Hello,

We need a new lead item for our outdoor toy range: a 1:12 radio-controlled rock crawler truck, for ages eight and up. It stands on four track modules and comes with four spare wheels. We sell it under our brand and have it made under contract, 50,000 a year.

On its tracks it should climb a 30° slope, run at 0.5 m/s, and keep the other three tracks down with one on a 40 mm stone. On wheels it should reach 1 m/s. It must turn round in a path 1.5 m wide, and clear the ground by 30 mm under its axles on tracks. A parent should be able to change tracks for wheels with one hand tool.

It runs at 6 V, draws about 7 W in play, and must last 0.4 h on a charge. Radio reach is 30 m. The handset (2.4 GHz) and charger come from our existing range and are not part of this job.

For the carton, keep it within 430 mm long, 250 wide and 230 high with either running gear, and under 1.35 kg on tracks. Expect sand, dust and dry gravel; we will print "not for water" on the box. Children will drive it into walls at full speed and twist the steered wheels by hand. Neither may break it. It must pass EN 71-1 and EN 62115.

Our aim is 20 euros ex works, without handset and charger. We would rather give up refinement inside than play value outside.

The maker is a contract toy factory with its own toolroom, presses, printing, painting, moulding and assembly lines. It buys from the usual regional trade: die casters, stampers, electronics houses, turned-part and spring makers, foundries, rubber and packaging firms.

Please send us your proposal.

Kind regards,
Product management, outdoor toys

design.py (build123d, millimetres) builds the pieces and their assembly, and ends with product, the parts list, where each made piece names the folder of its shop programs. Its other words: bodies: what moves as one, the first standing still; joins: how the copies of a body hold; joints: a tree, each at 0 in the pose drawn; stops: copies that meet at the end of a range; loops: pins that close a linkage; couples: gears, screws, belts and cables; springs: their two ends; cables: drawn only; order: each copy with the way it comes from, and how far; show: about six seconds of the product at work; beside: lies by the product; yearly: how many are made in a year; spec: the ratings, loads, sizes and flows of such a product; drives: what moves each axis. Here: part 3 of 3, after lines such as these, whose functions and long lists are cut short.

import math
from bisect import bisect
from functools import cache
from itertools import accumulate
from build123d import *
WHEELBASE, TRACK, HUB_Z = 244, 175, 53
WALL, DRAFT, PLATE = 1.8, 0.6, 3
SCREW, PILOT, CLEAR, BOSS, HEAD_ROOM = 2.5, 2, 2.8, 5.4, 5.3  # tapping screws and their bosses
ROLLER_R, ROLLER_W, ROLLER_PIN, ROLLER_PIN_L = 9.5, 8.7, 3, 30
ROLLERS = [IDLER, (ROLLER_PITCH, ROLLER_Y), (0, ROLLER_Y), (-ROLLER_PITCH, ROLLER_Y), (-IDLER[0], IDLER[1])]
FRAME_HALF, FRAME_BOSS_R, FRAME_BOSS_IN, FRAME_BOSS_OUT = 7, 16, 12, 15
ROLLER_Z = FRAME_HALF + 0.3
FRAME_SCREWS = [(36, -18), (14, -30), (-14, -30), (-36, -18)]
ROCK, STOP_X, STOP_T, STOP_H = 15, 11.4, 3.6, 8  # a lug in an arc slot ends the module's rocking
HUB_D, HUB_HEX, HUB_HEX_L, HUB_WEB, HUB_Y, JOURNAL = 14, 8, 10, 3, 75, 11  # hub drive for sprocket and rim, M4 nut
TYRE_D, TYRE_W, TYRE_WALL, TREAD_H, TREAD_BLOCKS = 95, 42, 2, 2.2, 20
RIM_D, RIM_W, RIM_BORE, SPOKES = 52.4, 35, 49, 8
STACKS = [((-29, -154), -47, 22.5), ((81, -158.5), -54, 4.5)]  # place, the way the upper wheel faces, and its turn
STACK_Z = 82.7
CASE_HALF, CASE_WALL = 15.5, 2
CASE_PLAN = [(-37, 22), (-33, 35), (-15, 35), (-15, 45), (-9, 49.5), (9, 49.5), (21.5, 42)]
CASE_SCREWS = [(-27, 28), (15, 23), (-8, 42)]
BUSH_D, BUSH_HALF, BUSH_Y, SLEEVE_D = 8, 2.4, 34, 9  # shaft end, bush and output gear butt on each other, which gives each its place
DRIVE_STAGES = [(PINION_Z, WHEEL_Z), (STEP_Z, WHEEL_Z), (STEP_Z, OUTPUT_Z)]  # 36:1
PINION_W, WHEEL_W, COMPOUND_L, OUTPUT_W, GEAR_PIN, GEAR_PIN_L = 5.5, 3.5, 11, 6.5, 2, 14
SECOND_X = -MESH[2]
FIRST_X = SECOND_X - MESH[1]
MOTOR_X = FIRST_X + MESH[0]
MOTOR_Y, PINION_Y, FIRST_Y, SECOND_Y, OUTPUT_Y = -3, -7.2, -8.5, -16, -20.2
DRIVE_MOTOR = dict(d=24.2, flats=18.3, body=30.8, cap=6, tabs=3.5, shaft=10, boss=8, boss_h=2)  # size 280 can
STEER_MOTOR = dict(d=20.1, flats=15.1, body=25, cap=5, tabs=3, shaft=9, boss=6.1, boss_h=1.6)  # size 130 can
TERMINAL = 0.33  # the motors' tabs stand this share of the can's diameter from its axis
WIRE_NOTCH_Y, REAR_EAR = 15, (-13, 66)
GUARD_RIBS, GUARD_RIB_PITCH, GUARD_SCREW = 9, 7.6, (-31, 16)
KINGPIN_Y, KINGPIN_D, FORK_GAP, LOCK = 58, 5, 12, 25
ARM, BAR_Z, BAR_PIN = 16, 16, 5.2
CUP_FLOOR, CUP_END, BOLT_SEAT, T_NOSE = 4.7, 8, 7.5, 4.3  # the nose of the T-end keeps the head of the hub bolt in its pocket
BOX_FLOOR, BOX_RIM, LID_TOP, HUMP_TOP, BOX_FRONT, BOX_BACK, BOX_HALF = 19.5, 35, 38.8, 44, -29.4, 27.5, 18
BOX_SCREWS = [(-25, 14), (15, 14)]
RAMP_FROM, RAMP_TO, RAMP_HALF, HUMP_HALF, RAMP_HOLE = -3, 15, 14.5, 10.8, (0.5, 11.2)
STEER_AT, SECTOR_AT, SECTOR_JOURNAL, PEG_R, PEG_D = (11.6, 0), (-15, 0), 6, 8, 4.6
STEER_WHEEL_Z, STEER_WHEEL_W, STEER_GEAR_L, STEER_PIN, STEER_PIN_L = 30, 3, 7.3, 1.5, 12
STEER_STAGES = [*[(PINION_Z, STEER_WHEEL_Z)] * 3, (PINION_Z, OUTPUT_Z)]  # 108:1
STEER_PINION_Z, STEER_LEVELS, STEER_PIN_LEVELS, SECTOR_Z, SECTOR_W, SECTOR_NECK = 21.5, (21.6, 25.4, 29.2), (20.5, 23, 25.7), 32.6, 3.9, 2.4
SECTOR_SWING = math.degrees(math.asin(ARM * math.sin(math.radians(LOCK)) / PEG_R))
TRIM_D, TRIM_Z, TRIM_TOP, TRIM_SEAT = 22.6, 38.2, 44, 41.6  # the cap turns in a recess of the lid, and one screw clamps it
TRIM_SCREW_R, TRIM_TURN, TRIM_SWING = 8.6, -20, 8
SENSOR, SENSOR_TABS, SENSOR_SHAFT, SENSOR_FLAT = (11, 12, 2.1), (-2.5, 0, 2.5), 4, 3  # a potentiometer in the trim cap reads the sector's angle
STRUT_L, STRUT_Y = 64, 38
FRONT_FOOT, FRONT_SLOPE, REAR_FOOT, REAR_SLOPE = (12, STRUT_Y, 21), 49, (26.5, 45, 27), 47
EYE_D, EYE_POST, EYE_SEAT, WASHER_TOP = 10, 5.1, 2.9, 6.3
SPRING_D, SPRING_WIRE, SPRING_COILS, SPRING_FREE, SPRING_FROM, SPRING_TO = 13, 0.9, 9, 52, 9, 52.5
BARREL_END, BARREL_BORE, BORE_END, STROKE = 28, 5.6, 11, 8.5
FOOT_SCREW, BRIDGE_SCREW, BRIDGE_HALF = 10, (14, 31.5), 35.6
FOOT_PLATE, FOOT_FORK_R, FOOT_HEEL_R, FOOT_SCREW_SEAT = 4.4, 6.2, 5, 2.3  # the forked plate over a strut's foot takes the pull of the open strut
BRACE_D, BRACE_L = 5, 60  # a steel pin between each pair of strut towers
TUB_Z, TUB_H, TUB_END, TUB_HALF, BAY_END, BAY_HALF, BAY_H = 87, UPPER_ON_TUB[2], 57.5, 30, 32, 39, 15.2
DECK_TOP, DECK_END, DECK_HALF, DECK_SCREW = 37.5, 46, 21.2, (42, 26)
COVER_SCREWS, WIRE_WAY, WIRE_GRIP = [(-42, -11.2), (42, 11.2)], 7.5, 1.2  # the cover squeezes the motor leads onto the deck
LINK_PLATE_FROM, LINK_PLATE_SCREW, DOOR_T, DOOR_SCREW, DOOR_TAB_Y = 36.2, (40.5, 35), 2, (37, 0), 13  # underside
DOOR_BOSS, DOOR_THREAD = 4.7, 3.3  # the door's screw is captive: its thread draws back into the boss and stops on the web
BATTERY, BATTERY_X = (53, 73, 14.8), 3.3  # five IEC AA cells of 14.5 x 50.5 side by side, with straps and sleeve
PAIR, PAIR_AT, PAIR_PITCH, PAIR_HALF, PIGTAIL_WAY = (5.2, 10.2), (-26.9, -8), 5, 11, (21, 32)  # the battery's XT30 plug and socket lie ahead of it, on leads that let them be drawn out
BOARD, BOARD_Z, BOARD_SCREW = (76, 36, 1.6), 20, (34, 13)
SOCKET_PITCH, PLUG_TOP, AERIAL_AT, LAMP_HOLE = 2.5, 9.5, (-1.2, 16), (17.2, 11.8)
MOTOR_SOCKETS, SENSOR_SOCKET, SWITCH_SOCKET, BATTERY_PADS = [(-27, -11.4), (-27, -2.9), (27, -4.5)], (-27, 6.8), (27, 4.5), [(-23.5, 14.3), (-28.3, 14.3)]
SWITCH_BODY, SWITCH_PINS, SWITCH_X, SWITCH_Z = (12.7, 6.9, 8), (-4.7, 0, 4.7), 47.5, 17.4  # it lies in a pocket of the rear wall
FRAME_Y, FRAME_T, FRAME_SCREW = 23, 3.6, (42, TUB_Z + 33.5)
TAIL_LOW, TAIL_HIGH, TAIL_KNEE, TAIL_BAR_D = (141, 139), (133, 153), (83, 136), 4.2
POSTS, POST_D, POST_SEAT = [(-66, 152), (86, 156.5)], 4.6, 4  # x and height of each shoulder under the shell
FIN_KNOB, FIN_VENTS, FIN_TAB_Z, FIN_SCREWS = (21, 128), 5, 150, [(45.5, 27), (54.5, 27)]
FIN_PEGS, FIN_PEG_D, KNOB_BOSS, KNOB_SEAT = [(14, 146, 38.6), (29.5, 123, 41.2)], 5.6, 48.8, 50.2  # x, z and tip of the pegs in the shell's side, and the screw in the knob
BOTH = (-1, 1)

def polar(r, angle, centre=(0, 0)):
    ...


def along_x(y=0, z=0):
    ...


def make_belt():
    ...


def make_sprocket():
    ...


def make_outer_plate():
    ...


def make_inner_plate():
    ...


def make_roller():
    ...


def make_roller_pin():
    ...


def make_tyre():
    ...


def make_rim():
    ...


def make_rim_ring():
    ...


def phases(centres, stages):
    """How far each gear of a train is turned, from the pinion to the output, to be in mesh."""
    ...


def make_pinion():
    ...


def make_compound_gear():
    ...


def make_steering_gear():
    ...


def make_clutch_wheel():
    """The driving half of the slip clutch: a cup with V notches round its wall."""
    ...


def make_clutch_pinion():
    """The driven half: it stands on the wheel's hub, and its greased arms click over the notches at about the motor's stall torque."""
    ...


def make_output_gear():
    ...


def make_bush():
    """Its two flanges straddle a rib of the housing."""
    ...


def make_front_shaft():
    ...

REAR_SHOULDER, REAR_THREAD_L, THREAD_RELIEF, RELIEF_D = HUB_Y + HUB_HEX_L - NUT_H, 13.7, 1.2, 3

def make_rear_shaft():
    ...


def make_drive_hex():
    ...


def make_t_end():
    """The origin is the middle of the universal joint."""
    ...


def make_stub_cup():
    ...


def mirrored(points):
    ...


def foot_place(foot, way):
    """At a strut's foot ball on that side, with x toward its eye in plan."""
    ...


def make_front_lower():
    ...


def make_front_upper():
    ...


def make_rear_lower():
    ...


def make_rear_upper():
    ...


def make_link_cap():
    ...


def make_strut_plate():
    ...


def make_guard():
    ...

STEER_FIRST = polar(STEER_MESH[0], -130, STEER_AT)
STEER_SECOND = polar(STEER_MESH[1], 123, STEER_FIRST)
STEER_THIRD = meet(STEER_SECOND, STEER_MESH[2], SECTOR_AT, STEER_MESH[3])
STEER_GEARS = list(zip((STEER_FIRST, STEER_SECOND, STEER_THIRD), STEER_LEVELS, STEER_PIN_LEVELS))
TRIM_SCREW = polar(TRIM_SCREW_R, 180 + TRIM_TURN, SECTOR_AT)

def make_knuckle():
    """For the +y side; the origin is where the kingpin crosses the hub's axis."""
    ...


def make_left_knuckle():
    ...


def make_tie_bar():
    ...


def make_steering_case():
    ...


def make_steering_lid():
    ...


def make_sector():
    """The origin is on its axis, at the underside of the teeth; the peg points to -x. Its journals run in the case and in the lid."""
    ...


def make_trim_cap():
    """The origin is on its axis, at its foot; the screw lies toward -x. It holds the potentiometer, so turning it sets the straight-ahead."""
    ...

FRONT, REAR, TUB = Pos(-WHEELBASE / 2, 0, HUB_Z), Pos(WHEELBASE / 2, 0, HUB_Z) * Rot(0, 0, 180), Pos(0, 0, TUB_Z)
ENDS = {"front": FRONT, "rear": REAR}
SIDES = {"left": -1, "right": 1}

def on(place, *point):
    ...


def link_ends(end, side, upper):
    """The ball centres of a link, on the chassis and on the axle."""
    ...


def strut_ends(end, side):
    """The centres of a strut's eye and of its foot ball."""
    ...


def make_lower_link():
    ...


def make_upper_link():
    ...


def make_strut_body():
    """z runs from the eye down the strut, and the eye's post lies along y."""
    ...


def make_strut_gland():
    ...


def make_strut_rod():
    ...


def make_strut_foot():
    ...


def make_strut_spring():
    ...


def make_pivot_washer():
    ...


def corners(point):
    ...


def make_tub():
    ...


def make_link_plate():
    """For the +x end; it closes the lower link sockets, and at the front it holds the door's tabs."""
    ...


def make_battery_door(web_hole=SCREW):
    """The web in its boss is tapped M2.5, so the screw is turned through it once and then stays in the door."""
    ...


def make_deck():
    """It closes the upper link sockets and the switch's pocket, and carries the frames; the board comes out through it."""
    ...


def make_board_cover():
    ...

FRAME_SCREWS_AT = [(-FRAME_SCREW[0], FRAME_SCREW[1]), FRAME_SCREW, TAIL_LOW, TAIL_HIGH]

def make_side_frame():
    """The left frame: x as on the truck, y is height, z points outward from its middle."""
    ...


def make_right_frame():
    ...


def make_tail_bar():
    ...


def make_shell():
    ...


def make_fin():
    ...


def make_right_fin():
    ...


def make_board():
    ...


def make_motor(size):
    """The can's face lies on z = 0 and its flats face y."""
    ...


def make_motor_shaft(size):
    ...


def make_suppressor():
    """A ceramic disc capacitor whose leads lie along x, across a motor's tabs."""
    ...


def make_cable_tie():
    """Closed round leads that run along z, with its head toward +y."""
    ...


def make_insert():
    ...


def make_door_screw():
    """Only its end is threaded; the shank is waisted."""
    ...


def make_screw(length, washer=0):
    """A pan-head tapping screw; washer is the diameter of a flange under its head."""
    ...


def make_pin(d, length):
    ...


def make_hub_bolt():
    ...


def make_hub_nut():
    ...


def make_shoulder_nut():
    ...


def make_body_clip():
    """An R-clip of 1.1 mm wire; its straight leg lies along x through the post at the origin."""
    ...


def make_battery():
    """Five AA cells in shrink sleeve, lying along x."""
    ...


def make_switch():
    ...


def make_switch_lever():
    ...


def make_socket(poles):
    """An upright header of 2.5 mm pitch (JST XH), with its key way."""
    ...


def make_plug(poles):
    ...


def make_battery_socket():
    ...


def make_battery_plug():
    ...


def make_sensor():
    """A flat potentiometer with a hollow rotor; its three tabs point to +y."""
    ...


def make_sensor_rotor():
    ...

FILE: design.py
# ---------------------------------------------------------------- places
CORNERS = [(end, side) for end in ENDS for side in SIDES]
DOWN = Rot(180, 0, 0)


def facing(x, y, z, way):
    """A place whose z points along y, one way or the other, and whose y points up."""
    return Plane((x, y, z), x_dir=(-way, 0, 0), z_dir=(0, way, 0)).location


def hub_place(end, side, out):
    """On the hub's axis, out from the truck's middle, with z outward."""
    return facing(on(ENDS[end], 0, 0, 0)[0], SIDES[side] * out, HUB_Z, SIDES[side])


def between(a, b):
    """At a, with z toward b and y across the truck."""
    z = (Vector(b) - Vector(a)).normalized()
    return Plane(a, x_dir=Vector(0, 1, 0).cross(z), z_dir=z).location


def drive_place(axle, x, y, turn=0):
    return axle * facing(x, y, 0, -1) * Rot(0, 0, turn)


DRIVE_TURNS = phases([(MOTOR_X, 0), (FIRST_X, 0), (SECOND_X, 0), (0, 0)], DRIVE_STAGES)
STEER_TURNS = phases([STEER_AT, STEER_FIRST, STEER_SECOND, STEER_THIRD, SECTOR_AT], STEER_STAGES)
MOTORS = [drive_place(axle, MOTOR_X, MOTOR_Y, 90) for axle in ENDS.values()]
STEERING_MOTOR = FRONT * Pos(*STEER_AT, BOX_FLOOR) * Rot(0, 0, 90)
PINIONS = [*(drive_place(axle, MOTOR_X, PINION_Y, DRIVE_TURNS[0]) for axle in ENDS.values()), FRONT * Pos(*STEER_AT, STEER_PINION_Z) * Rot(0, 0, STEER_TURNS[0])]
COMPOUNDS = [drive_place(axle, x, y, turn) for axle in ENDS.values() for x, y, turn in ((FIRST_X, FIRST_Y, DRIVE_TURNS[1]), (SECOND_X, SECOND_Y, DRIVE_TURNS[2]))]
STEERING_GEARS = [FRONT * Pos(*at, z) * Rot(0, 0, turn) for (at, z, _), turn in zip(STEER_GEARS, STEER_TURNS[1:])]
TRIM = FRONT * Pos(*SECTOR_AT, TRIM_Z) * Rot(0, 0, TRIM_TURN)
MODULES = [hub_place(*corner, TRACK / 2) for corner in CORNERS]
STRUTS = [between(*strut_ends(*corner)) for corner in CORNERS]
EYES = [facing(*strut_ends(end, side)[0], SIDES[side]) for end, side in CORNERS]
LEFT_FRAME, RIGHT_FRAME = facing(0, -FRAME_Y, 0, -1), facing(0, FRAME_Y, 0, -1)
WHEELS = [place for (x, y), face, turn in STACKS for place in (Pos(x, y, TYRE_W / 2) * DOWN, Pos(x, y, STACK_Z) * Rot(0, 0, face) * Rot(90, 0, 0) * Rot(0, 0, turn))]
BOARD_TOP = BOARD_Z + BOARD[2]
SWITCH = TUB * along_x(0, SWITCH_Z).offset(SWITCH_X).location
SOCKETS = [TUB * Pos(x, y, BOARD_TOP) * Rot(0, 0, 180 * (x < 0)) for x, y in (*MOTOR_SOCKETS, SWITCH_SOCKET, SENSOR_SOCKET)]
BATTERY_PAIR = TUB * facing(*PAIR_AT, PAIR[1] / 2, 1)
FEET = [axle * foot_place(foot, way) for axle, foot in ((FRONT, FRONT_FOOT), (REAR, REAR_FOOT)) for way in BOTH]
SUPPRESSORS = [place * Pos(0, -size["d"] / 20 - 0.25, -size["body"] - size["tabs"] + 0.9) * Rot(0, 180, 0) for place, size in zip((*MOTORS, STEERING_MOTOR), (DRIVE_MOTOR, DRIVE_MOTOR, STEER_MOTOR))]
TIE_X = CASE_PLAN[-1][0] - CASE_WALL - 2.5

if __name__ == "__main__":
    belt, sprocket, inner_plate, outer_plate, roller = make_belt(), make_sprocket(), make_inner_plate(), make_outer_plate(), make_roller()
    tyre, rim, rim_ring, guard, link_plate, tail_bar = make_tyre(), make_rim(), make_rim_ring(), make_guard(), make_link_plate(), make_tail_bar()
    pinion, compound_gear, output_gear, bush = make_pinion(), make_compound_gear(), make_output_gear(), make_bush()
    t_end, stub_cup, drive_hex, strut_plate = make_t_end(), make_stub_cup(), make_drive_hex(), make_strut_plate()
    lower_link, upper_link, pivot_washer = make_lower_link(), make_upper_link(), make_pivot_washer()
    strut_body, strut_gland, strut_rod, strut_foot, strut_spring = make_strut_body(), make_strut_gland(), make_strut_rod(), make_strut_foot(), make_strut_spring()
    drive_motor, drive_rotor, header, plug = make_motor(DRIVE_MOTOR), make_motor_shaft(DRIVE_MOTOR), make_socket(2), make_plug(2)
    screw, medium_screw, long_screw, washer_screw = make_screw(8), make_screw(12), make_screw(22), make_screw(6, 7)
    gear_pin, roller_pin, hub_bolt, hub_nut, body_clip = make_pin(GEAR_PIN, GEAR_PIN_L), make_roller_pin(), make_hub_bolt(), make_hub_nut(), make_body_clip()
    brace, suppressor, cable_tie = make_pin(BRACE_D, BRACE_L), make_suppressor(), make_cable_tie()
    steering_gear, steering_pin, shoulder_nut = make_steering_gear(), make_pin(STEER_PIN, STEER_PIN_L), make_shoulder_nut()
    assembly = Compound(children=[
        TUB * make_tub(),  # Tub-1
        TUB * make_deck(),  # Deck-1
        TUB * make_board_cover(),  # Board cover-1
        TUB * make_battery_door(),  # Battery door-1
        *[TUB * Rot(0, 0, turn) * link_plate for turn in (180, 0)],  # Link plate
        LEFT_FRAME * make_side_frame(),  # Left frame-1
        RIGHT_FRAME * make_right_frame(),  # Right frame-1
        *[facing(x, 0, z, 1) * tail_bar for x, z in (TAIL_LOW, TAIL_HIGH)],  # Tail bar
        *[facing(x, -BRACE_L / 2, z, 1) * brace for x, _, z in (strut_ends(end, "left")[0] for end in ENDS)],  # Tower brace
        Pos(0, 0, 0) * make_shell(),  # Shell-1
        Pos(0, 0, 0) * make_fin(),  # Left fin-1
        Pos(0, 0, 0) * make_right_fin(),  # Right fin-1
        *[Pos(x, y, z + POST_SEAT + 0.65) * Rot(0, 0, 180 * (x > 0)) * Rot(180 * (x * y > 0), 0, 0) * body_clip for x, y, z in mirrored([(x, FRAME_Y, z) for x, z in POSTS])],  # Body clip
        TUB * Pos(0, 0, BOARD_Z) * make_board(),  # Board-1
        SWITCH * make_switch(),  # Switch-1
        SWITCH * make_switch_lever(),  # Switch lever-1
        *[place * header for place in SOCKETS[:4]],  # Socket
        *[place * plug for place in SOCKETS[:4]],  # Plug
        SOCKETS[4] * make_socket(3),  # Sensor socket-1
        SOCKETS[4] * make_plug(3),  # Sensor plug-1
        BATTERY_PAIR * make_battery_socket(),  # Battery socket-1
        BATTERY_PAIR * make_battery_plug(),  # Battery plug-1
        TUB * Pos(BATTERY_X, 0, 0.05) * make_battery(),  # Battery-1
        *[between(*link_ends(*corner, False)) * lower_link for corner in CORNERS],  # Lower link
        *[between(*link_ends(*corner, True)) * upper_link for corner in CORNERS],  # Upper link
        *[place * strut_body for place in STRUTS],  # Strut body
        *[place * strut_gland for place in STRUTS],  # Strut gland
        *[place * strut_rod for place in STRUTS],  # Strut rod
        *[place * strut_foot for place in STRUTS],  # Strut foot
        *[place * Pos(0, 0, SPRING_FROM) * strut_spring for place in STRUTS],  # Strut spring
        *[place * pivot_washer for place in EYES],  # Pivot washer
        FRONT * make_front_lower(),  # Front lower housing-1
        FRONT * make_front_upper(),  # Front upper housing-1
        REAR * make_rear_lower(),  # Rear lower housing-1
        REAR * make_rear_upper(),  # Rear upper housing-1
        REAR * make_link_cap(),  # Link cap-1
        *[place * strut_plate for place in FEET],  # Strut plate
        *[axle * guard for axle in ENDS.values()],  # Guard
        *[place * drive_motor for place in MOTORS],  # Drive motor
        *[place * drive_rotor for place in MOTORS],  # Drive rotor
        STEERING_MOTOR * make_motor(STEER_MOTOR),  # Steering motor-1
        STEERING_MOTOR * make_motor_shaft(STEER_MOTOR),  # Steering rotor-1
        *[place * suppressor for place in SUPPRESSORS],  # Suppressor
        *[axle * along_x(WIRE_NOTCH_Y).offset(TIE_X).location * cable_tie for axle in ENDS.values()],  # Cable tie
        *[place * pinion for place in PINIONS],  # Pinion
        *[place * compound_gear for place in COMPOUNDS],  # Compound gear
        *[place * Pos(0, 0, (COMPOUND_L - GEAR_PIN_L) / 2) * gear_pin for place in COMPOUNDS],  # Gear pin
        *[place * steering_gear for place in STEERING_GEARS[:2]],  # Steering gear
        STEERING_GEARS[2] * make_clutch_wheel(),  # Clutch wheel-1
        STEERING_GEARS[2] * make_clutch_pinion(),  # Clutch pinion-1
        *[FRONT * Pos(*at, z) * steering_pin for at, _, z in STEER_GEARS],  # Steering pin
        *[drive_place(axle, 0, OUTPUT_Y) * output_gear for axle in ENDS.values()],  # Output gear
        drive_place(FRONT, 0, 0) * make_front_shaft(),  # Front shaft-1
        drive_place(REAR, 0, 0) * make_rear_shaft(),  # Rear shaft-1
        *[hub_place(*corner, BUSH_Y) * bush for corner in CORNERS],  # Axle bush
        *[hub_place("front", side, KINGPIN_Y) * t_end for side in SIDES],  # T-end
        *[hub_place("front", side, KINGPIN_Y) * stub_cup for side in SIDES],  # Stub cup
        *[hub_place("front", side, KINGPIN_Y + BOLT_SEAT) * DOWN * hub_bolt for side in SIDES],  # Hub bolt
        *[hub_place("rear", side, HUB_Y) * drive_hex for side in SIDES],  # Drive hex
        *[hub_place("rear", side, REAR_SHOULDER) * shoulder_nut for side in SIDES],  # Shoulder nut
        FRONT * Pos(0, -KINGPIN_Y, 0) * make_left_knuckle(),  # Left knuckle-1
        FRONT * Pos(0, KINGPIN_Y, 0) * make_knuckle(),  # Right knuckle-1
        FRONT * Pos(-ARM, 0, BAR_Z + 0.1) * make_tie_bar(),  # Tie bar-1
        FRONT * make_steering_case(),  # Steering case-1
        FRONT * make_steering_lid(),  # Steering lid-1
        FRONT * Pos(*SECTOR_AT, SECTOR_Z) * make_sector(),  # Sector-1
        TRIM * make_sensor(),  # Steering sensor-1
        FRONT * Pos(*SECTOR_AT, TRIM_Z) * make_sensor_rotor(),  # Sensor rotor-1
        TRIM * make_trim_cap(),  # Trim cap-1
        *[place * belt for place in MODULES],  # Track belt
        *[place * sprocket for place in MODULES],  # Sprocket
        *[place * Rot(0, 180, 0) * inner_plate for place in MODULES],  # Inner plate
        *[place * outer_plate for place in MODULES],  # Outer plate
        *[place * Pos(*at) * flip * Pos(0, 0, ROLLER_Z) * roller for place in MODULES for at in ROLLERS for flip in (DOWN, Pos())],  # Roller
        *[place * Pos(*at, -ROLLER_PIN_L / 2) * roller_pin for place in MODULES for at in ROLLERS],  # Roller pin
        *[hub_place(*corner, HUB_Y + HUB_HEX_L + HUB_WEB) * hub_nut for corner in CORNERS],  # Hub nut

        *[place * Pos(*at, FRAME_HALF) * medium_screw for place in MODULES for at in FRAME_SCREWS],  # Module screw
        *[axle * Pos(*at, CASE_HALF) * long_screw for axle in ENDS.values() for at in mirrored(CASE_SCREWS)],  # Housing screw
        *[REAR * Pos(*at, 2) * screw for at in mirrored([REAR_EAR])],  # Tube screw
        *[axle * Pos(*at, -CASE_HALF - 2) * DOWN * screw for axle in ENDS.values() for at in mirrored([GUARD_SCREW])],  # Guard screw
        *[FRONT * Pos(*at, BOX_RIM + 1.5) * long_screw for at in mirrored(BOX_SCREWS)],  # Lid screw
        FRONT * Pos(*TRIM_SCREW, TRIM_SEAT) * screw,  # Trim screw-1
        *[FRONT * Pos(-ARM, way * KINGPIN_Y, BAR_Z + PLATE + 0.3) * washer_screw for way in BOTH],  # Tie bar screw
        *[place * Pos(-FOOT_SCREW, 0, FOOT_SCREW_SEAT) * screw for place in FEET],  # Strut plate screw
        *[REAR * Pos(*at, BOX_RIM + PLATE - 0.8) * screw for at in mirrored([BRIDGE_SCREW])],  # Link cap screw
        *[place * Pos(0, 0, WASHER_TOP) * medium_screw for place in EYES],  # Eye screw
        *[TUB * Pos(*at, 1 - PLATE) * DOWN * screw for at in corners(LINK_PLATE_SCREW)],  # Link plate screw
        *[TUB * Pos(*at, BOARD_TOP) * screw for at in corners(BOARD_SCREW)],  # Board screw
        *[TUB * Pos(*at, TUB_H + PLATE - 1.2) * screw for at in corners(DECK_SCREW)],  # Deck screw
        *[TUB * Pos(*at, DECK_TOP + WALL) * screw for at in COVER_SCREWS],  # Cover screw
        *[facing(x, way * (FRAME_Y + FRAME_T / 2 - 1.2), z, way) * screw for way in BOTH for x, z in FRAME_SCREWS_AT],  # Frame screw
        TUB * Pos(*DOOR_SCREW, 0) * DOWN * make_insert(),  # Door insert-1
        TUB * Pos(*DOOR_SCREW, -DOOR_BOSS) * DOWN * make_door_screw(),  # Door screw-1
        *[facing(FIN_KNOB[0], way * KNOB_SEAT, FIN_KNOB[1], way) * screw for way in BOTH],  # Knob screw
        *[Pos(*at, FIN_TAB_Z - 2) * DOWN * screw for at in mirrored(FIN_SCREWS)],  # Fin screw
        *[place * tyre for place in WHEELS],  # Tyre
        *[place * rim for place in WHEELS],  # Rim
        *[place * Pos(0, 0, RIM_W / 2) * rim_ring for place in WHEELS],  # Rim ring
    ])


# ---------------------------------------------------------------- product
def made(material, finish, *names):
    return {name: {"folder": name.lower().replace(" ", "_").replace("-", "_"), "material": material, "finish": finish} for name in names}


def bought(size, *names, **more):
    return {name: {"bought": size, **more} for name in names}


def copies(name, *numbers):
    return [f"{name}-{k}" for k in numbers]


def run(name, first, count):
    return copies(name, *range(first, first + count))


def way_of(place, *direction):
    return tuple(Vector(on(place, *direction)) - place.position)


def hinge(name, parent, moves, place, **more):
    return {"name": name, "type": "hinge", "on": parent, "moves": moves, "at": on(place, 0, 0, 0), "axis": way_of(place, 0, 0, 1), **more}


def put(names, way=None, travel=30, **more):
    return {"put": [names] if isinstance(names, str) else names, **({"from": way, "travel": travel} if way else {}), **more}


def group(name, *steps):
    return {"group": name, "steps": list(steps)}


BLACK, RED, UP, UNDER = "#1c1c1e plastic", "#a81c22 plastic", (0, 0, 1), (0, 0, -1)
pieces = {
    **made("ABS", "#76767a paint", "Shell", "Left fin", "Right fin"),
    **made("ABS", BLACK, "Tub", "Deck", "Board cover", "Battery door", "Link plate", "Left frame", "Right frame", "Tail bar", "Front lower housing", "Front upper housing", "Rear lower housing",
           "Rear upper housing", "Link cap", "Strut plate", "Guard", "Steering case", "Steering lid", "Trim cap", "Rim", "Strut body", "Strut gland"),
    **made("ABS", RED, "Rim ring"),
    **made("acetal (POM)", RED, "Strut foot"),
    **made("PA6", BLACK, "Lower link", "Upper link", "T-end", "Stub cup", "Drive hex", "Tie bar", "Inner plate", "Outer plate"),
    **made("PA6", "white plastic", "Pinion", "Output gear", "Sector", "Clutch wheel"),
    **made("acetal (POM)", BLACK, "Sprocket", "Roller", "Left knuckle", "Right knuckle", "Pivot washer"),
    **made("acetal (POM)", "white plastic", "Compound gear", "Steering gear", "Clutch pinion", "Axle bush"),
    **made("TPE", "black rubber", "Track belt", "Tyre"),
    **made("free-cutting steel 11SMnPb30", "zinc steel", "Front shaft", "Rear shaft"),
    **made("cold-heading steel C10C", "zinc steel", "Strut rod", "Roller pin"),
    **made("spring steel", "#a81c22 paint", "Strut spring"),
    **made("FR4", "green", "Board"),
    **bought("small brushed DC motor 280, 6 V, 9500 rpm, shaft end knurled", "Drive motor", material="steel", finish="zinc steel", grams=41.5),
    **bought("small brushed DC motor 280, 6 V, 9500 rpm, shaft end knurled", "Drive rotor", material="steel", finish="steel", grams=0.3),
    **bought("small brushed DC motor 130, 6 V, 12500 rpm, shaft end knurled", "Steering motor", material="steel", finish="zinc steel", grams=16.6),
    **bought("small brushed DC motor 130, 6 V, 12500 rpm, shaft end knurled", "Steering rotor", material="steel", finish="steel", grams=0.3),
    **bought("NiMH battery pack 5 x AA, 6 V, 700 mAh, with leads", "Battery", material="steel", finish="#2f7d3a plastic", grams=105),
    **bought("slide switch SPDT, 12.7 x 6.9, 4 mm travel, lever 4, 3 A", "Switch", material="zinc steel", finish="zinc steel", grams=1.54),
    **bought("slide switch SPDT, 12.7 x 6.9, 4 mm travel, lever 4, 3 A", "Switch lever", material="pom", finish="black plastic", grams=0.3),
    **bought("JST XH header, 2 poles, 3 A", "Socket", material="PA6", finish="white plastic", grams=0.3),
    **bought("JST XH plug, 2 poles, 3 A", "Plug", material="PA6", finish="white plastic", grams=0.3),
    **bought("JST XH header, 3 poles, 3 A", "Sensor socket", material="PA6", finish="white plastic", grams=0.4),
    **bought("JST XH plug, 3 poles, 3 A", "Sensor plug", material="PA6", finish="white plastic", grams=0.4),
    **bought("XT30 male connector, keyed, 2 poles, 15 A", "Battery socket", material="pa66", finish="yellow plastic", grams=0.8),
    **bought("XT30 female connector, keyed, 2 poles, 15 A", "Battery plug", material="pa66", finish="yellow plastic", grams=0.9),
    **bought("rotary position potentiometer 10 kOhm, 11 x 12 x 2.1, for a 4 mm shaft with a flat", "Steering sensor", material="pa66", finish="black plastic", grams=0.3),
    **bought("rotary position potentiometer 10 kOhm, 11 x 12 x 2.1, for a 4 mm shaft with a flat", "Sensor rotor", material="pom", finish="white plastic", grams=0.08),
    **bought("body clip, R-clip of 1.1 mm spring wire", "Body clip", material="spring steel", finish="blackened steel", grams=0.4, flexible=True),
    **bought("ceramic disc capacitor 100 nF, 50 V", "Suppressor", material="ceramic", finish="#c98a3a plastic", grams=0.1),
    **bought("cable tie 2.5 x 100, nylon, 80 N", "Cable tie", material="pa66", finish="natural white nylon", grams=0.3, flexible=True),
    **bought("ISO2338 2x14", "Gear pin"),
    **bought("ISO2338 1.5x12", "Steering pin"),
    **bought("ISO2338 5x60", "Tower brace", finish="blackened steel"),
    **bought("INSERT M2.5x4", "Door insert"),
    **bought("captive pan-head screw M2.5 x 8, waisted shank", "Door screw", material="steel", finish="blackened steel", grams=0.45,
             threads=[{"male": True, "d": SCREW, "pitch": 0.45, "from": [0, 0, -DOOR_BOSS], "to": [0, 0, -DOOR_BOSS - DOOR_THREAD]}]),
    **bought("ISO4017 M4x30", "Hub bolt", finish="blackened steel"),
    **bought("ISO4032 M4", "Shoulder nut"),
    **bought("ISO10511 M4", "Hub nut", finish="blackened steel"),
    **bought("TAPPING 2.5x12", "Module screw", finish="blackened steel"),
    **bought("TAPPING 2.5x22", "Housing screw", "Lid screw", finish="blackened steel"),
    **bought("TAPPING 2.5x8", "Tube screw", "Guard screw", "Trim screw", "Strut plate screw", "Link cap screw", "Link plate screw", "Board screw", "Deck screw", "Cover screw", "Frame screw", "Fin screw",
             "Knob screw", finish="blackened steel"),
    **bought("TAPPING 2.5x12", "Eye screw"),
    **bought("washer-head tapping screw 2.5 x 6", "Tie bar screw", material="steel", finish="blackened steel", grams=0.5, threads=[{"male": True, "d": SCREW, "pitch": -1.125, "from": [0, 0, 0], "to": [0, 0, -6]}]),
}
pieces["Battery door"]["threads"] = [{"male": False, "d": SCREW, "pitch": 0.45, "from": [*DOOR_SCREW, -DOOR_BOSS], "to": [*DOOR_SCREW, -DOOR_THREAD - 0.2]}]
pieces["Rear shaft"]["threads"] = [{"male": True, "d": 4, "pitch": 0.7, "from": [0, 0, way * (REAR_SHOULDER + THREAD_RELIEF)], "to": [0, 0, way * (REAR_SHOULDER + REAR_THREAD_L)]} for way in BOTH]

bodies = {
    "chassis": ["Tub-1"],
    "switch lever": ["Switch lever-1"],
    "front axle": ["Front lower housing-1", "Front upper housing-1", "Guard-1", "Drive motor-1", "Steering motor-1", "Steering case-1", "Steering lid-1", "Trim cap-1", "Trim screw-1", "Steering sensor-1",
                   *run("Strut plate", 1, 2), *run("Strut plate screw", 1, 2), *run("Housing screw", 1, 6), *run("Guard screw", 1, 2), *run("Lid screw", 1, 4),
                   *run("Gear pin", 1, 2), *run("Steering pin", 1, 3), *copies("Suppressor", 1, 3), "Cable tie-1"],
    "rear axle": ["Rear lower housing-1", "Rear upper housing-1", "Guard-2", "Drive motor-2", "Link cap-1", *run("Link cap screw", 1, 2), *run("Housing screw", 7, 6), *run("Guard screw", 3, 2), *run("Tube screw", 1, 2),
                  *run("Strut plate", 3, 2), *run("Strut plate screw", 3, 2), *run("Gear pin", 3, 2), "Suppressor-2", "Cable tie-2"],
    "front shaft": ["Front shaft-1", "Output gear-1", *run("Axle bush", 1, 2), *run("T-end", 1, 2)],
    "rear shaft": ["Rear shaft-1", "Output gear-2", *run("Axle bush", 3, 2), *run("Drive hex", 1, 2), *run("Shoulder nut", 1, 2), *run("Sprocket", 3, 2), *run("Hub nut", 3, 2)],
    "sector": ["Sector-1", "Sensor rotor-1"],
    "tie bar": ["Tie bar-1"],
}
HEADERS, PLUGS = [*run("Socket", 1, 4), "Sensor socket-1"], [*run("Plug", 1, 4), "Sensor plug-1"]
joins = [*([header, "Board-1", "solder"] for header in HEADERS),
         *([plug, header, "press"] for plug, header in zip([*PLUGS, "Battery plug-1"], [*HEADERS, "Battery socket-1"])),  # the plugs hold by their contacts
         *([f"Suppressor-{k}", motor, "solder"] for k, motor in enumerate(("Drive motor-1", "Drive motor-2", "Steering motor-1"), 1)),
         ["Door insert-1", "Tub-1", "press"],  # it is pushed in hot, and the plastic flows into its knurl
         *([f"Body clip-{k}", f"{side} frame-1", "clamp"] for k, side in enumerate(("Left", "Right", "Left", "Right"), 1)),
         *([f"Rim ring-{k}", f"Rim-{k}", "glue"] for k in range(1, 5)),
         *([f"Tyre-{k}", f"Rim-{k}", "press"] for k in range(1, 5)),
         *([f"Tyre-{k + 1}", f"Rim-{k}", "rests"] for k in (1, 3)),
         *([f"Drive hex-{k}", "Rear shaft-1", "press"] for k in (1, 2)), *([f"T-end-{k}", "Front shaft-1", "press"] for k in (1, 2))]
joints = [{"name": "switch", "type": "slide", "on": "chassis", "moves": "switch lever", "at": on(SWITCH, 0, 0, 6), "axis": (0, 1, 0), "range": [0, 4], "holds_by": ["Switch lever-1", "Switch-1"]}]
loops, couples, springs, stops = [], [], [], []


# Suspension: each axle hangs on its left lower link; the other links and the struts close loops. The struts end heave at 20 to 24 mm and roll at about 20 degrees.
def swing(up, across=15):
    """A ball's range: up is its lean at the end of the struts' stroke, and across is for the axle's roll."""
    return {"range": {"tilt": [-across, across], "lean": sorted((-math.copysign(3, up), up)), "turn": [-across, across]}, "lifted": True}


RISE = {"front": -24, "rear": 26}
for k, (end, side) in enumerate(CORNERS, 1):
    corner, axle = f"{end} {side}", f"{end} axle"
    for level, upper in (("lower", False), ("upper", True)):
        name, (a, b) = f"{corner} {level} link", link_ends(end, side, upper)
        bodies[name], axis = [f"{level.title()} link-{k}"], way_of(between(a, b), 0, 0, 1)
        joints.append({"name": name, "type": "ball", "on": "chassis", "moves": name, "at": a, "axis": axis, **swing(RISE[end])})
        if side == "left" and not upper:
            joints.append({"name": axle, "type": "ball", "on": name, "moves": axle, "at": b, "axis": (1, 0, 0), **swing(math.copysign(20.5, -RISE[end]), 17)})
        else:
            loops.append({"between": [name, axle], "type": "ball", "at": b, "axis": axis})
    place, axis = STRUTS[k - 1], way_of(STRUTS[k - 1], 0, 0, 1)
    bodies[f"{corner} strut body"], bodies[f"{corner} strut rod"] = [f"Strut body-{k}", f"Strut gland-{k}", f"Strut spring-{k}"], [f"Strut rod-{k}", f"Strut foot-{k}"]
    joints += [{"name": f"{corner} strut eye", "type": "ball", "on": "chassis", "moves": f"{corner} strut body", "at": on(place, 0, 0, 0), "axis": axis, **swing(RISE[end])},
               {"name": f"{corner} strut", "type": "slide", "on": f"{corner} strut body", "moves": f"{corner} strut rod", "at": on(place, 0, 0, BARREL_END), "axis": axis, "range": [-STROKE, 0], "lifted": True}]
    stops += [{"joint": f"{corner} strut", "at": at, "between": [f"Strut rod-{k}", f"{piece}-{k}"]} for at, piece in ((0, "Strut gland"), (-STROKE, "Strut body"))]
    loops.append({"between": [f"{corner} strut rod", axle], "type": "ball", "at": on(place, 0, 0, STRUT_L), "axis": axis})
    springs.append({"copy": f"Strut spring-{k}", "from": [f"{corner} strut body", on(place, 0, 0, SPRING_FROM)], "to": [f"{corner} strut rod", on(place, 0, 0, SPRING_TO)]})
    joins += [[f"Strut gland-{k}", f"Strut body-{k}", "glue"], [f"Strut rod-{k}", f"Strut foot-{k}", "press"], [f"Axle bush-{k}", f"{end.title()} shaft-1", "press"]]

# The three gear trains.
FULL_LOCK = round(SECTOR_SWING - 0.2, 1)
for k, end in enumerate(ENDS, 1):
    joints.append(hinge(f"{end} drive", f"{end} axle", f"{end} shaft", hub_place(end, "left", 0)))
    joins.append([f"Output gear-{k}", f"{end.title()} shaft-1", "press"])
joints.append(hinge("steering", "front axle", "sector", FRONT * Pos(*SECTOR_AT, SECTOR_Z + 2), range=[-FULL_LOCK, FULL_LOCK]))
stops += [{"joint": "steering", "at": way * FULL_LOCK, "between": ["Sector-1", "Steering case-1"]} for way in BOTH]
TRAINS = [("front", "front axle", "front drive", "Drive rotor-1", [*run("Compound gear", 1, 2), "Output gear-1"], COMPOUNDS[:2], DRIVE_STAGES),
          ("rear", "rear axle", "rear drive", "Drive rotor-2", [*run("Compound gear", 3, 2), "Output gear-2"], COMPOUNDS[2:], DRIVE_STAGES),
          ("steering", "front axle", "steering", "Steering rotor-1", [*run("Steering gear", 1, 2), "Clutch wheel-1", "Sector-1"], STEERING_GEARS, STEER_STAGES)]
CLUTCHED = {"Clutch wheel-1": "Clutch pinion-1"}  # the halves turn as one until they are overloaded, and are listed as one body
for k, (train, axle, output, rotor, wheels, places, stages) in enumerate(TRAINS, 1):
    names, gears = [f"{train} rotor", *(f"{train} {nth} gear" for nth in ("first", "second", "third")[:len(places)]), output], [f"Pinion-{k}", *wheels]
    for n, place in reversed(list(enumerate((PINIONS[k - 1], *places)))):
        small = CLUTCHED.get(gears[n], gears[n])
        bodies[names[n]] = sorted({gears[n], small}) if n else [rotor, gears[0]]
        joints.append({**hinge(names[n], axle, names[n], place), "axis": UP if train == "steering" else (0, -1, 0)})
        couples.append({"follows": names[n], "drive": names[n + 1], "ratio": -stages[n][1] / stages[n][0], "between": [small, gears[n + 1]]})
    joins.append([gears[0], rotor, "press"])

# Knuckles, tie bar and the front hubs on their universal joints.
for k, (side, way) in enumerate(SIDES.items(), 1):
    bodies[f"{side} knuckle"] = [f"{side.title()} knuckle-1", f"Tie bar screw-{k}"]
    bodies[f"{side} hub"] = [f"Stub cup-{k}", f"Hub bolt-{k}", f"Sprocket-{k}", f"Hub nut-{k}"]
    joints += [hinge(f"{side} kingpin", "front axle", f"{side} knuckle", FRONT * Pos(0, way * KINGPIN_Y, 0), range=[-LOCK, LOCK]),
               {**hinge(f"{side} hub", f"{side} knuckle", f"{side} hub", hub_place("front", side, HUB_Y - 4)), "axis": (0, -1, 0)}]
    couples.append({"follows": f"{side} hub", "drive": "front drive", "ratio": 1, "between": [f"Stub cup-{k}", f"T-end-{k}"]})  # at lock its speed swings by a tenth
joints.append(hinge("tie bar", "left knuckle", "tie bar", FRONT * Pos(-ARM, -KINGPIN_Y, BAR_Z + 1.5), range=[-LOCK, LOCK]))
loops += [{"between": ["tie bar", "right knuckle"], "at": on(FRONT, -ARM, KINGPIN_Y, BAR_Z + 1.5), "axis": UP},
          {"between": ["tie bar", "sector"], "type": "slot", "at": on(FRONT, SECTOR_AT[0] - PEG_R, 0, BAR_Z + 1.5), "axis": UP, "along": (1, 0, 0)}]

for k, (end, side) in enumerate(CORNERS, 1):
    module, carrier, hub = f"{end} {side} module", f"{side} knuckle" if end == "front" else "rear axle", f"{side} hub" if end == "front" else "rear drive"
    bodies[module] = [f"Inner plate-{k}", f"Outer plate-{k}", f"Track belt-{k}", *run("Module screw", 4 * k - 3, 4)]
    joints.append(hinge(f"{end} {side} rock", carrier, module, MODULES[k - 1], range=[-ROCK, ROCK], lifted=True))
    stops += [{"joint": f"{end} {side} rock", "at": way * ROCK, "between": [f"Inner plate-{k}", f"{side.title()} knuckle-1" if end == "front" else f"Rear {half} housing-1"]}
              for way, half in zip(BOTH, ("upper", "lower")[::SIDES[side]])]
    for j, at in enumerate(ROLLERS, 1):
        n, name = 5 * (k - 1) + j, f"{end} {side} roller {j}"
        bodies[name] = [f"Roller pin-{n}", *run("Roller", 2 * n - 1, 2)]
        joins += [[wheel, f"Roller pin-{n}", "press"] for wheel in run("Roller", 2 * n - 1, 2)]
        joints.append({**hinge(name, module, name, MODULES[k - 1] * Pos(*at)), "axis": (0, -1, 0)})
        couples.append({"follows": name, "drive": hub, "between": [f"Roller-{2 * n}", f"Sprocket-{k}"], "belt": f"Track belt-{k}"})

# Order of assembly.
LEFT, RIGHT = (0, -1, 0), (0, 1, 0)
order = [put("Tub-1"), put("Door insert-1", UNDER),
         group("steering motor", put(["Steering motor-1", "Steering rotor-1"]), put("Pinion-3", UP, 12), put("Suppressor-3", UNDER, 10)),
         *(group(f"steering gear {n}", put(f"Steering gear-{n}"), put(f"Steering pin-{n}", UNDER, 20)) for n in (1, 2)),
         group("steering gear 3", put("Clutch wheel-1"), put("Clutch pinion-1", UP, 10), put("Steering pin-3", UNDER, 20))]
for k, end in enumerate(ENDS, 1):
    name, gears_side = end.title(), LEFT if end == "front" else RIGHT
    tips = "T-end" if end == "front" else "Drive hex"
    order += [group(f"{end} motor", put([f"Drive motor-{k}", f"Drive rotor-{k}"]), put(f"Pinion-{k}", gears_side, 10), put(f"Suppressor-{k}", (0, -gears_side[1], 0), 10)),
              *(group(f"gear {n}", put(f"Compound gear-{n}"), put(f"Gear pin-{n}", RIGHT if end == "front" else LEFT, 20)) for n in (2 * k - 1, 2 * k)),
              group(f"{end} shaft", put(f"{name} shaft-1"), put(f"Output gear-{k}", gears_side, 85), put(f"Axle bush-{2 * k - 1}", LEFT, 70), put(f"Axle bush-{2 * k}", RIGHT, 70),
                    put(f"{tips}-1", LEFT, 65), put(f"{tips}-2", RIGHT, 65), *([put("Shoulder nut-1", LEFT, 20), put("Shoulder nut-2", RIGHT, 20)] if end == "rear" else []))]
    if end == "front":
        order += [group(f"{side} knuckle", put(f"{side.title()} knuckle-1"), put(f"Stub cup-{n}", inward, 40), put(f"Hub bolt-{n}", inward, 50)) for n, side, inward in ((1, "left", RIGHT), (2, "right", LEFT))]
        order.append(group("front shaft and knuckles", put("@front shaft"), put("@left knuckle", LEFT), put("@right knuckle", RIGHT)))
    into_mesh = [[0, -12 * gears_side[1], 0], [0, 0, 30]]
    order += [group(f"{end} train", put("@front shaft and knuckles" if end == "front" else "@rear shaft"), put(f"@gear {2 * k}", path=into_mesh), put(f"@gear {2 * k - 1}", path=into_mesh), put(f"@{end} motor", path=[way_of(ENDS[end], 1.25, 0, 0), [0, 0, 30]])),
              # Each axle is closed on the bench, with its leads soldered and tied and its lower links in their sockets.
              group(f"{end} axle", put(f"{name} lower housing-1"), put(f"@{end} train", UP, 40), *([put("@steering motor", UP, 40)] if end == "front" else []), put(f"Cable tie-{k}", in_place="tied"),
                    put(run("Lower link", 2 * k - 1, 2), UP), put(f"{name} upper housing-1", UP, 50), put(run("Housing screw", 6 * k - 5, 6), UP, 50),
                    put(f"Guard-{k}", (-1 if end == "front" else 1, 0, 0)), put(run("Guard screw", 2 * k - 1, 2), UNDER),
                    *([put("Tie bar-1", UP), put(run("Tie bar screw", 1, 2), UP), put("Steering case-1", UP), *(put(f"@steering gear {n}", UP) for n in (1, 2, 3)), put("Sector-1", UP)] if end == "front"
                      else [put(run("Tube screw", 1, 2), UP)])),
              put(f"@{end} axle", UNDER, 70)]
order += [put(run("Link plate", 1, 2), UNDER, 90), put(run("Link plate screw", 1, 4), UNDER),
          put(run("Upper link", 1, 2), UP), put("Steering lid-1", UP), put(run("Lid screw", 1, 4), UP), put(run("Upper link", 3, 2), UP), put("Link cap-1", UP), put(run("Link cap screw", 1, 2), UP),
          put(["Steering sensor-1", "Sensor rotor-1"], UP), put("Trim cap-1", UP), put("Trim screw-1", UP),
          put(["Switch-1", "Switch lever-1"], UP), put("Deck-1", UP), put(run("Deck screw", 1, 4), UP),
          put("Left frame-1", LEFT), put(run("Frame screw", 1, 2), LEFT), put(run("Tail bar", 1, 2), RIGHT), put(run("Frame screw", 3, 2), LEFT), put(run("Tower brace", 1, 2), RIGHT),
          put("Right frame-1", RIGHT), put(run("Frame screw", 5, 4), RIGHT)]
for k, (end, side) in enumerate(CORNERS, 1):
    place, out = STRUTS[k - 1], (0, SIDES[side], 0)
    down, back = way_of(place, 0, 0, 1), way_of(place, 0, 0, -1)
    order += [group(f"strut rod {k}", put(f"Strut gland-{k}"), put(f"Strut rod-{k}", back, 35)),
              group(f"strut {k}", put(f"Strut body-{k}"), put(f"@strut rod {k}", down, 15), put(f"Strut spring-{k}", down, 50), put(f"Strut foot-{k}", down, 15)),
              put(f"@strut {k}", UP, 40, turn={"at": on(place, 0, 0, STRUT_L), "axis": way_of(place, SIDES[side], 0, 0), "angle": 11}), put(f"Pivot washer-{k}", out), put(f"Eye screw-{k}", out)]
order += [*(put(f"Strut plate-{k}", path=[[0, 0, 3], way_of(place, -20, 0, 0), [0, 0, 20]]) for k, place in enumerate(FEET, 1)), put(run("Strut plate screw", 1, 4), UP)]
for k, (end, side) in enumerate(CORNERS, 1):
    out, inward = (0, SIDES[side], 0), (0, -SIDES[side], 0)
    order += [group(f"module {k}", put(f"Inner plate-{k}"), put(f"Sprocket-{k}", out), put(f"Outer plate-{k}", out), put(run("Module screw", 4 * k - 3, 4), out), put(run("Roller pin", 5 * k - 4, 5), out),
                    put(run("Roller", 10 * k - 9, 10)[::2], inward, 12), put(run("Roller", 10 * k - 9, 10)[1::2], out, 12), put(f"Track belt-{k}", in_place="wound")),  # the endless belt is stretched on
              put(f"@module {k}", out, 30), put(f"Hub nut-{k}", out)]
order += [group("board", put("Board-1"), put(HEADERS, UP)), put("@board", UP, 60), put(run("Board screw", 1, 4), UP), put(PLUGS, UP), put("Board cover-1", UP), put(run("Cover screw", 1, 2), UP),
          group("battery leads", put("Battery socket-1"), put("Battery plug-1", LEFT, 10)), put("@battery leads", UNDER), put("Battery-1", UNDER),
          put("Battery door-1", path=[[3.7, 0, 0], [0, 0, -20]]), put("Door screw-1", UNDER),
          group("shell", put("Shell-1"), put("Left fin-1", LEFT), put("Right fin-1", RIGHT), put(run("Fin screw", 1, 4), UNDER), put("Knob screw-1", LEFT), put("Knob screw-2", RIGHT)),
          put("@shell", UP, 60),
          put(run("Body clip", 1, 2), (-1, 0, 0), 14), put(run("Body clip", 3, 2), (1, 0, 0), 14)]
for k, place in enumerate(WHEELS, 1):
    out = way_of(place, 0, 0, 1)
    order += [group(f"wheel {k}", put(f"Rim-{k}"), put(f"Tyre-{k}", out, 45), put(f"Rim ring-{k}", out, 10)), put(f"@wheel {k}", UP, 60)]


def wire(d, finish, start, end, *points):
    """A wire through (body, point); it leaves along start, arrives along end, and runs smoothly between."""
    ways = [start, *(tuple((Vector(b[1]) - Vector(a[1])).normalized()) for a, b in zip(points, points[2:])), end]
    return {"d": d, "finish": finish, "through": [[name, at, way] for (name, at), way in zip(points, ways)]}


def to_plug(end, arrive_y, way_y, plug_y):
    """The points from the slack between the upper links, under the cover's lip, and over into a plug from above."""
    back, height, x, top = 1 if end == "front" else -1, TUB_H + PLATE + WIRE_GRIP / 2, MOTOR_SOCKETS[0][0], BOARD_TOP + PLUG_TOP
    way = [(-76, arrive_y, height + 1), (-TUB_END, way_y, height + 0.2), (-DECK_END - 3.5, way_y, height), (-DECK_END, way_y, height + 0.3), (-39.5, (2 * way_y + plug_y) / 3, top - 1.5),
           (x - 7.5, (way_y + 3 * plug_y) / 4, top + 4), (x - 2.5, plug_y, top + 4.2), (x, plug_y, top)]
    return [("chassis", on(TUB, back * u, v, w)) for u, v, w in way]


def motor_lead(end, start, inside, layer, side, socket_y):
    """From a motor's tab through the cable tie and the housing's notch, and up between the upper links with slack for the axle's travel."""
    axle, back, apart = ENDS[end], 1 if end == "front" else -1, 0.7 * side
    in_axle = [*inside, *((x, WIRE_NOTCH_Y + apart, 0.7 * layer) for x in (TIE_X - 1.5, CASE_PLAN[-1][0] - 0.5)), (31 - layer, 12.5 + apart, 7), (34 - layer, 5 + apart, 22), (34.5 - layer, apart - 1.5 * layer, 40)]
    return wire(LEAD_D, "black rubber", way_of(axle, *start), UNDER, *((f"{end} axle", on(axle, *at)) for at in in_axle),
                *to_plug(end, back * (apart - 1.5 * layer), back * apart + socket_y / 2.5, socket_y + back * side * SOCKET_PITCH / 2))


def sensor_lead(k):
    """From a tab of the potentiometer under the trim cap's rim, along the far side of the lid, and over the upper link to the motor leads."""
    x, z, apart = -SENSOR_TABS[k], SENSOR[2] / 2, (k - 1) * (SIGNAL_D + 0.1)
    on_lid = [(-6, RAMP_HALF + 0.6 + apart, TRIM_Z + z), (2, RAMP_HALF + 1.6 + apart, TRIM_Z + z), (17, RAMP_HALF + 1.6 + apart, TRIM_Z + z + 0.1), (28, 12 + apart, 44), (35, 5.5 + apart, 50)]
    points = [*(on(TRIM, x, y, z) for y in (SENSOR[1] - SENSOR[0] / 2 + 1.2, TRIM_D / 2 + 0.2)), *(on(FRONT, *at) for at in on_lid)]
    return wire(SIGNAL_D, "black rubber", way_of(TRIM, 0, 1, 0), UNDER, *(("front axle", at) for at in points), *to_plug("front", 4.5 + apart, 4.5 + apart, SENSOR_SOCKET[1] + SENSOR_TABS[k]))


def switch_lead(side, pin):
    """From its plug over the end of the board, and down to a pin of the switch."""
    (x, y), top = (SWITCH_SOCKET[0], SWITCH_SOCKET[1] + side * SOCKET_PITCH / 2), BOARD_TOP + PLUG_TOP
    way = [(x, y, top), (x + 4, y, top + 4), (x + 9, y, top), (39.6, (y + pin) / 2, BOARD_TOP + 0.5), (41.3, pin, SWITCH_Z + 1), (SWITCH_X - 3, pin, SWITCH_Z)]
    return wire(SIGNAL_D, "red rubber", UP, (1, 0, 0), *(("chassis", on(TUB, *at)) for at in way))


def battery_leads(side, finish, pad_at):
    """One pole: from the pack to its plug, and from the socket along the bay, up through its roof and back to the underside of the board."""
    (x, y), z, top = PAIR_AT, (PAIR[1] + side * PAIR_PITCH) / 2, BOARD_Z - POWER_D / 2 - 0.1
    lane, r, turn = x + side * 1.1, (top - z) / 2, PIGTAIL_WAY[1] - 2.5
    from_pack = [(BATTERY_X - BATTERY[0] / 2, y - PAIR_HALF - 11, z + 1.5), (x, y - PAIR_HALF, z)]
    to_board = [(x, y + PAIR_HALF, z), (lane, turn - r - 4, z), *((lane, *polar(r, a, (turn - r, z + r))) for a in (-90, -45, 0, 45, 90)), (*pad_at, top)]
    return [wire(POWER_D, finish, start, end, *(("chassis", on(TUB, *at)) for at in way)) for way, start, end in ((from_pack, (-0.6, 0.8, 0), RIGHT), (to_board, RIGHT, LEFT))]


# Electrics. Supply: the 6 V NiMH pack, through its 15 A keyed plug and leads of 0.75 mm2 to J1, a 2.6 A resettable fuse and a 6.7 A transistor. Running takes about 1.2 A, all stalled 6.4 A at most.
# The slide switch on J6 carries only that transistor's gate current, and stops everything.
# Motor rail, 6 V: three H-bridges of MOSFETs for 5 A or more. Each gate has its own drive, no state of the inputs turns on both transistors of a leg, and in reset all are off.
# Logic rail, 3.3 V, 30 mA: regulator, 2.4 GHz receiver and lamp; the receiver gives the dead time, and stops the motors when the signal is lost.
# Front drive on J2 and rear drive on J4: 2.7 A stalled, each behind a fuse that holds 0.75 A and trips by 1.5 A. Steering on J3: 1 A stalled, behind one that holds 0.35 A and trips by 0.7 A.
# The steering potentiometer has three leads of 0.08 mm2 to J7. The receiver drives the sector to the stick's angle, straight ahead too, and then brakes the motor, which draws nothing there.
# Each motor has two leads of 0.35 mm2 and 100 nF across its tabs. There are no other brakes or sensors; the aerial is a quarter wave of wire under the cover.
POWER_D, LEAD_D, SIGNAL_D, AERIAL_L = 1.7, 1.3, 0.8, 31
TAB_Y, TAB_V, STEER_TAB = MOTOR_Y + DRIVE_MOTOR["body"] + 2.5, DRIVE_MOTOR["d"] * TERMINAL, (STEER_MOTOR["d"] * TERMINAL, BOX_FLOOR - STEER_MOTOR["body"] - 2.5)
cables = [
    *(motor_lead(end, (1, 0, 0), [(MOTOR_X, TAB_Y, side * TAB_V), (-2, TAB_Y - 0.8, side * TAB_V), (7, 20, side * 5)], 1, side, y)
      for end, (_, y) in zip(ENDS, MOTOR_SOCKETS[::2]) for side in BOTH),
    motor_lead("front", (-0.4, 0.9, 0), [(STEER_AT[0], *STEER_TAB), (10.5, 12.5, -5)], -1, -1, MOTOR_SOCKETS[1][1]),
    motor_lead("front", (0, 0.6, -0.8), [(STEER_AT[0], -STEER_TAB[0], STEER_TAB[1]), (STEER_AT[0], 0, -11), (10, 10, -10.5), (9.5, WIRE_NOTCH_Y, -5)], -1, 1, MOTOR_SOCKETS[1][1]),
    *(sensor_lead(k) for k in range(3)),
    switch_lead(-1, SWITCH_PINS[1]), switch_lead(1, SWITCH_PINS[2]),
    *battery_leads(1, "red rubber", BATTERY_PADS[0]), *battery_leads(-1, "black rubber", BATTERY_PADS[1]),
    wire(SIGNAL_D, "white rubber", UP, (1, 0, 0), *(("chassis", on(TUB, AERIAL_AT[0] + x, AERIAL_AT[1], BOARD_TOP + z)) for x, z in ((0, 0), (8, 11), (AERIAL_L - 8, 13)))),
]


def driving(turns, steering=0, front=(0, 0), rear=(0, 0), rock=0):
    struts = {f"{end} {side} strut": at for end, pair in zip(ENDS, (front, rear)) for side, at in zip(SIDES, pair)}
    return {"move": {"front drive": 360 * turns, "rear drive": 360 * turns, "steering": steering, **struts, "front left rock": rock, "front right rock": rock}, "seconds": 1, "steady": True}


product = {
    "name": "RC tracked rock crawler, 1:12",
    "yearly": 50000,
    "pieces": pieces,
    "bodies": bodies,
    "joins": joins,
    "joints": joints,
    "loops": loops,
    "couples": couples,
    "springs": springs,
    "stops": stops,
    # Each drive is its motor's torque times its ratio, less a tenth for each mesh. Skidding both front tracks at a standstill takes about 0.09 N m at the sector.
    "drives": [*({"joint": f"{end} drive", "by": [f"Drive motor-{k}", f"Drive rotor-{k}"], "rated": 0.052, "peak": 0.34, "speed": 1580} for k, end in enumerate(ENDS, 1)),
               {"joint": "steering", "by": ["Steering motor-1", "Steering rotor-1"], "rated": 0.049, "peak": 0.255, "speed": 694}],
    "beside": [*run("Tyre", 1, 4), *run("Rim", 1, 4), *run("Rim ring", 1, 4)],
    "cables": cables,
    "order": order,
    "spec": {"grams": 1200, "size": [380, None, 203], "volts": 6, "watts": 7, "run_hours": 0.4},  # the mass is an estimate, on tracks and without the spare wheels
    "show": [{"move": {"switch": 4}, "seconds": 0.4},
             driving(1, steering=56), driving(2, steering=-56),
             driving(3, front=(-8, 0), rear=(0, -7), rock=-12), driving(4, front=(0, -8), rear=(-3, -2.5), rock=12),
             driving(5, front=(-8, -8), rear=(-8, -8)), driving(6)],
}
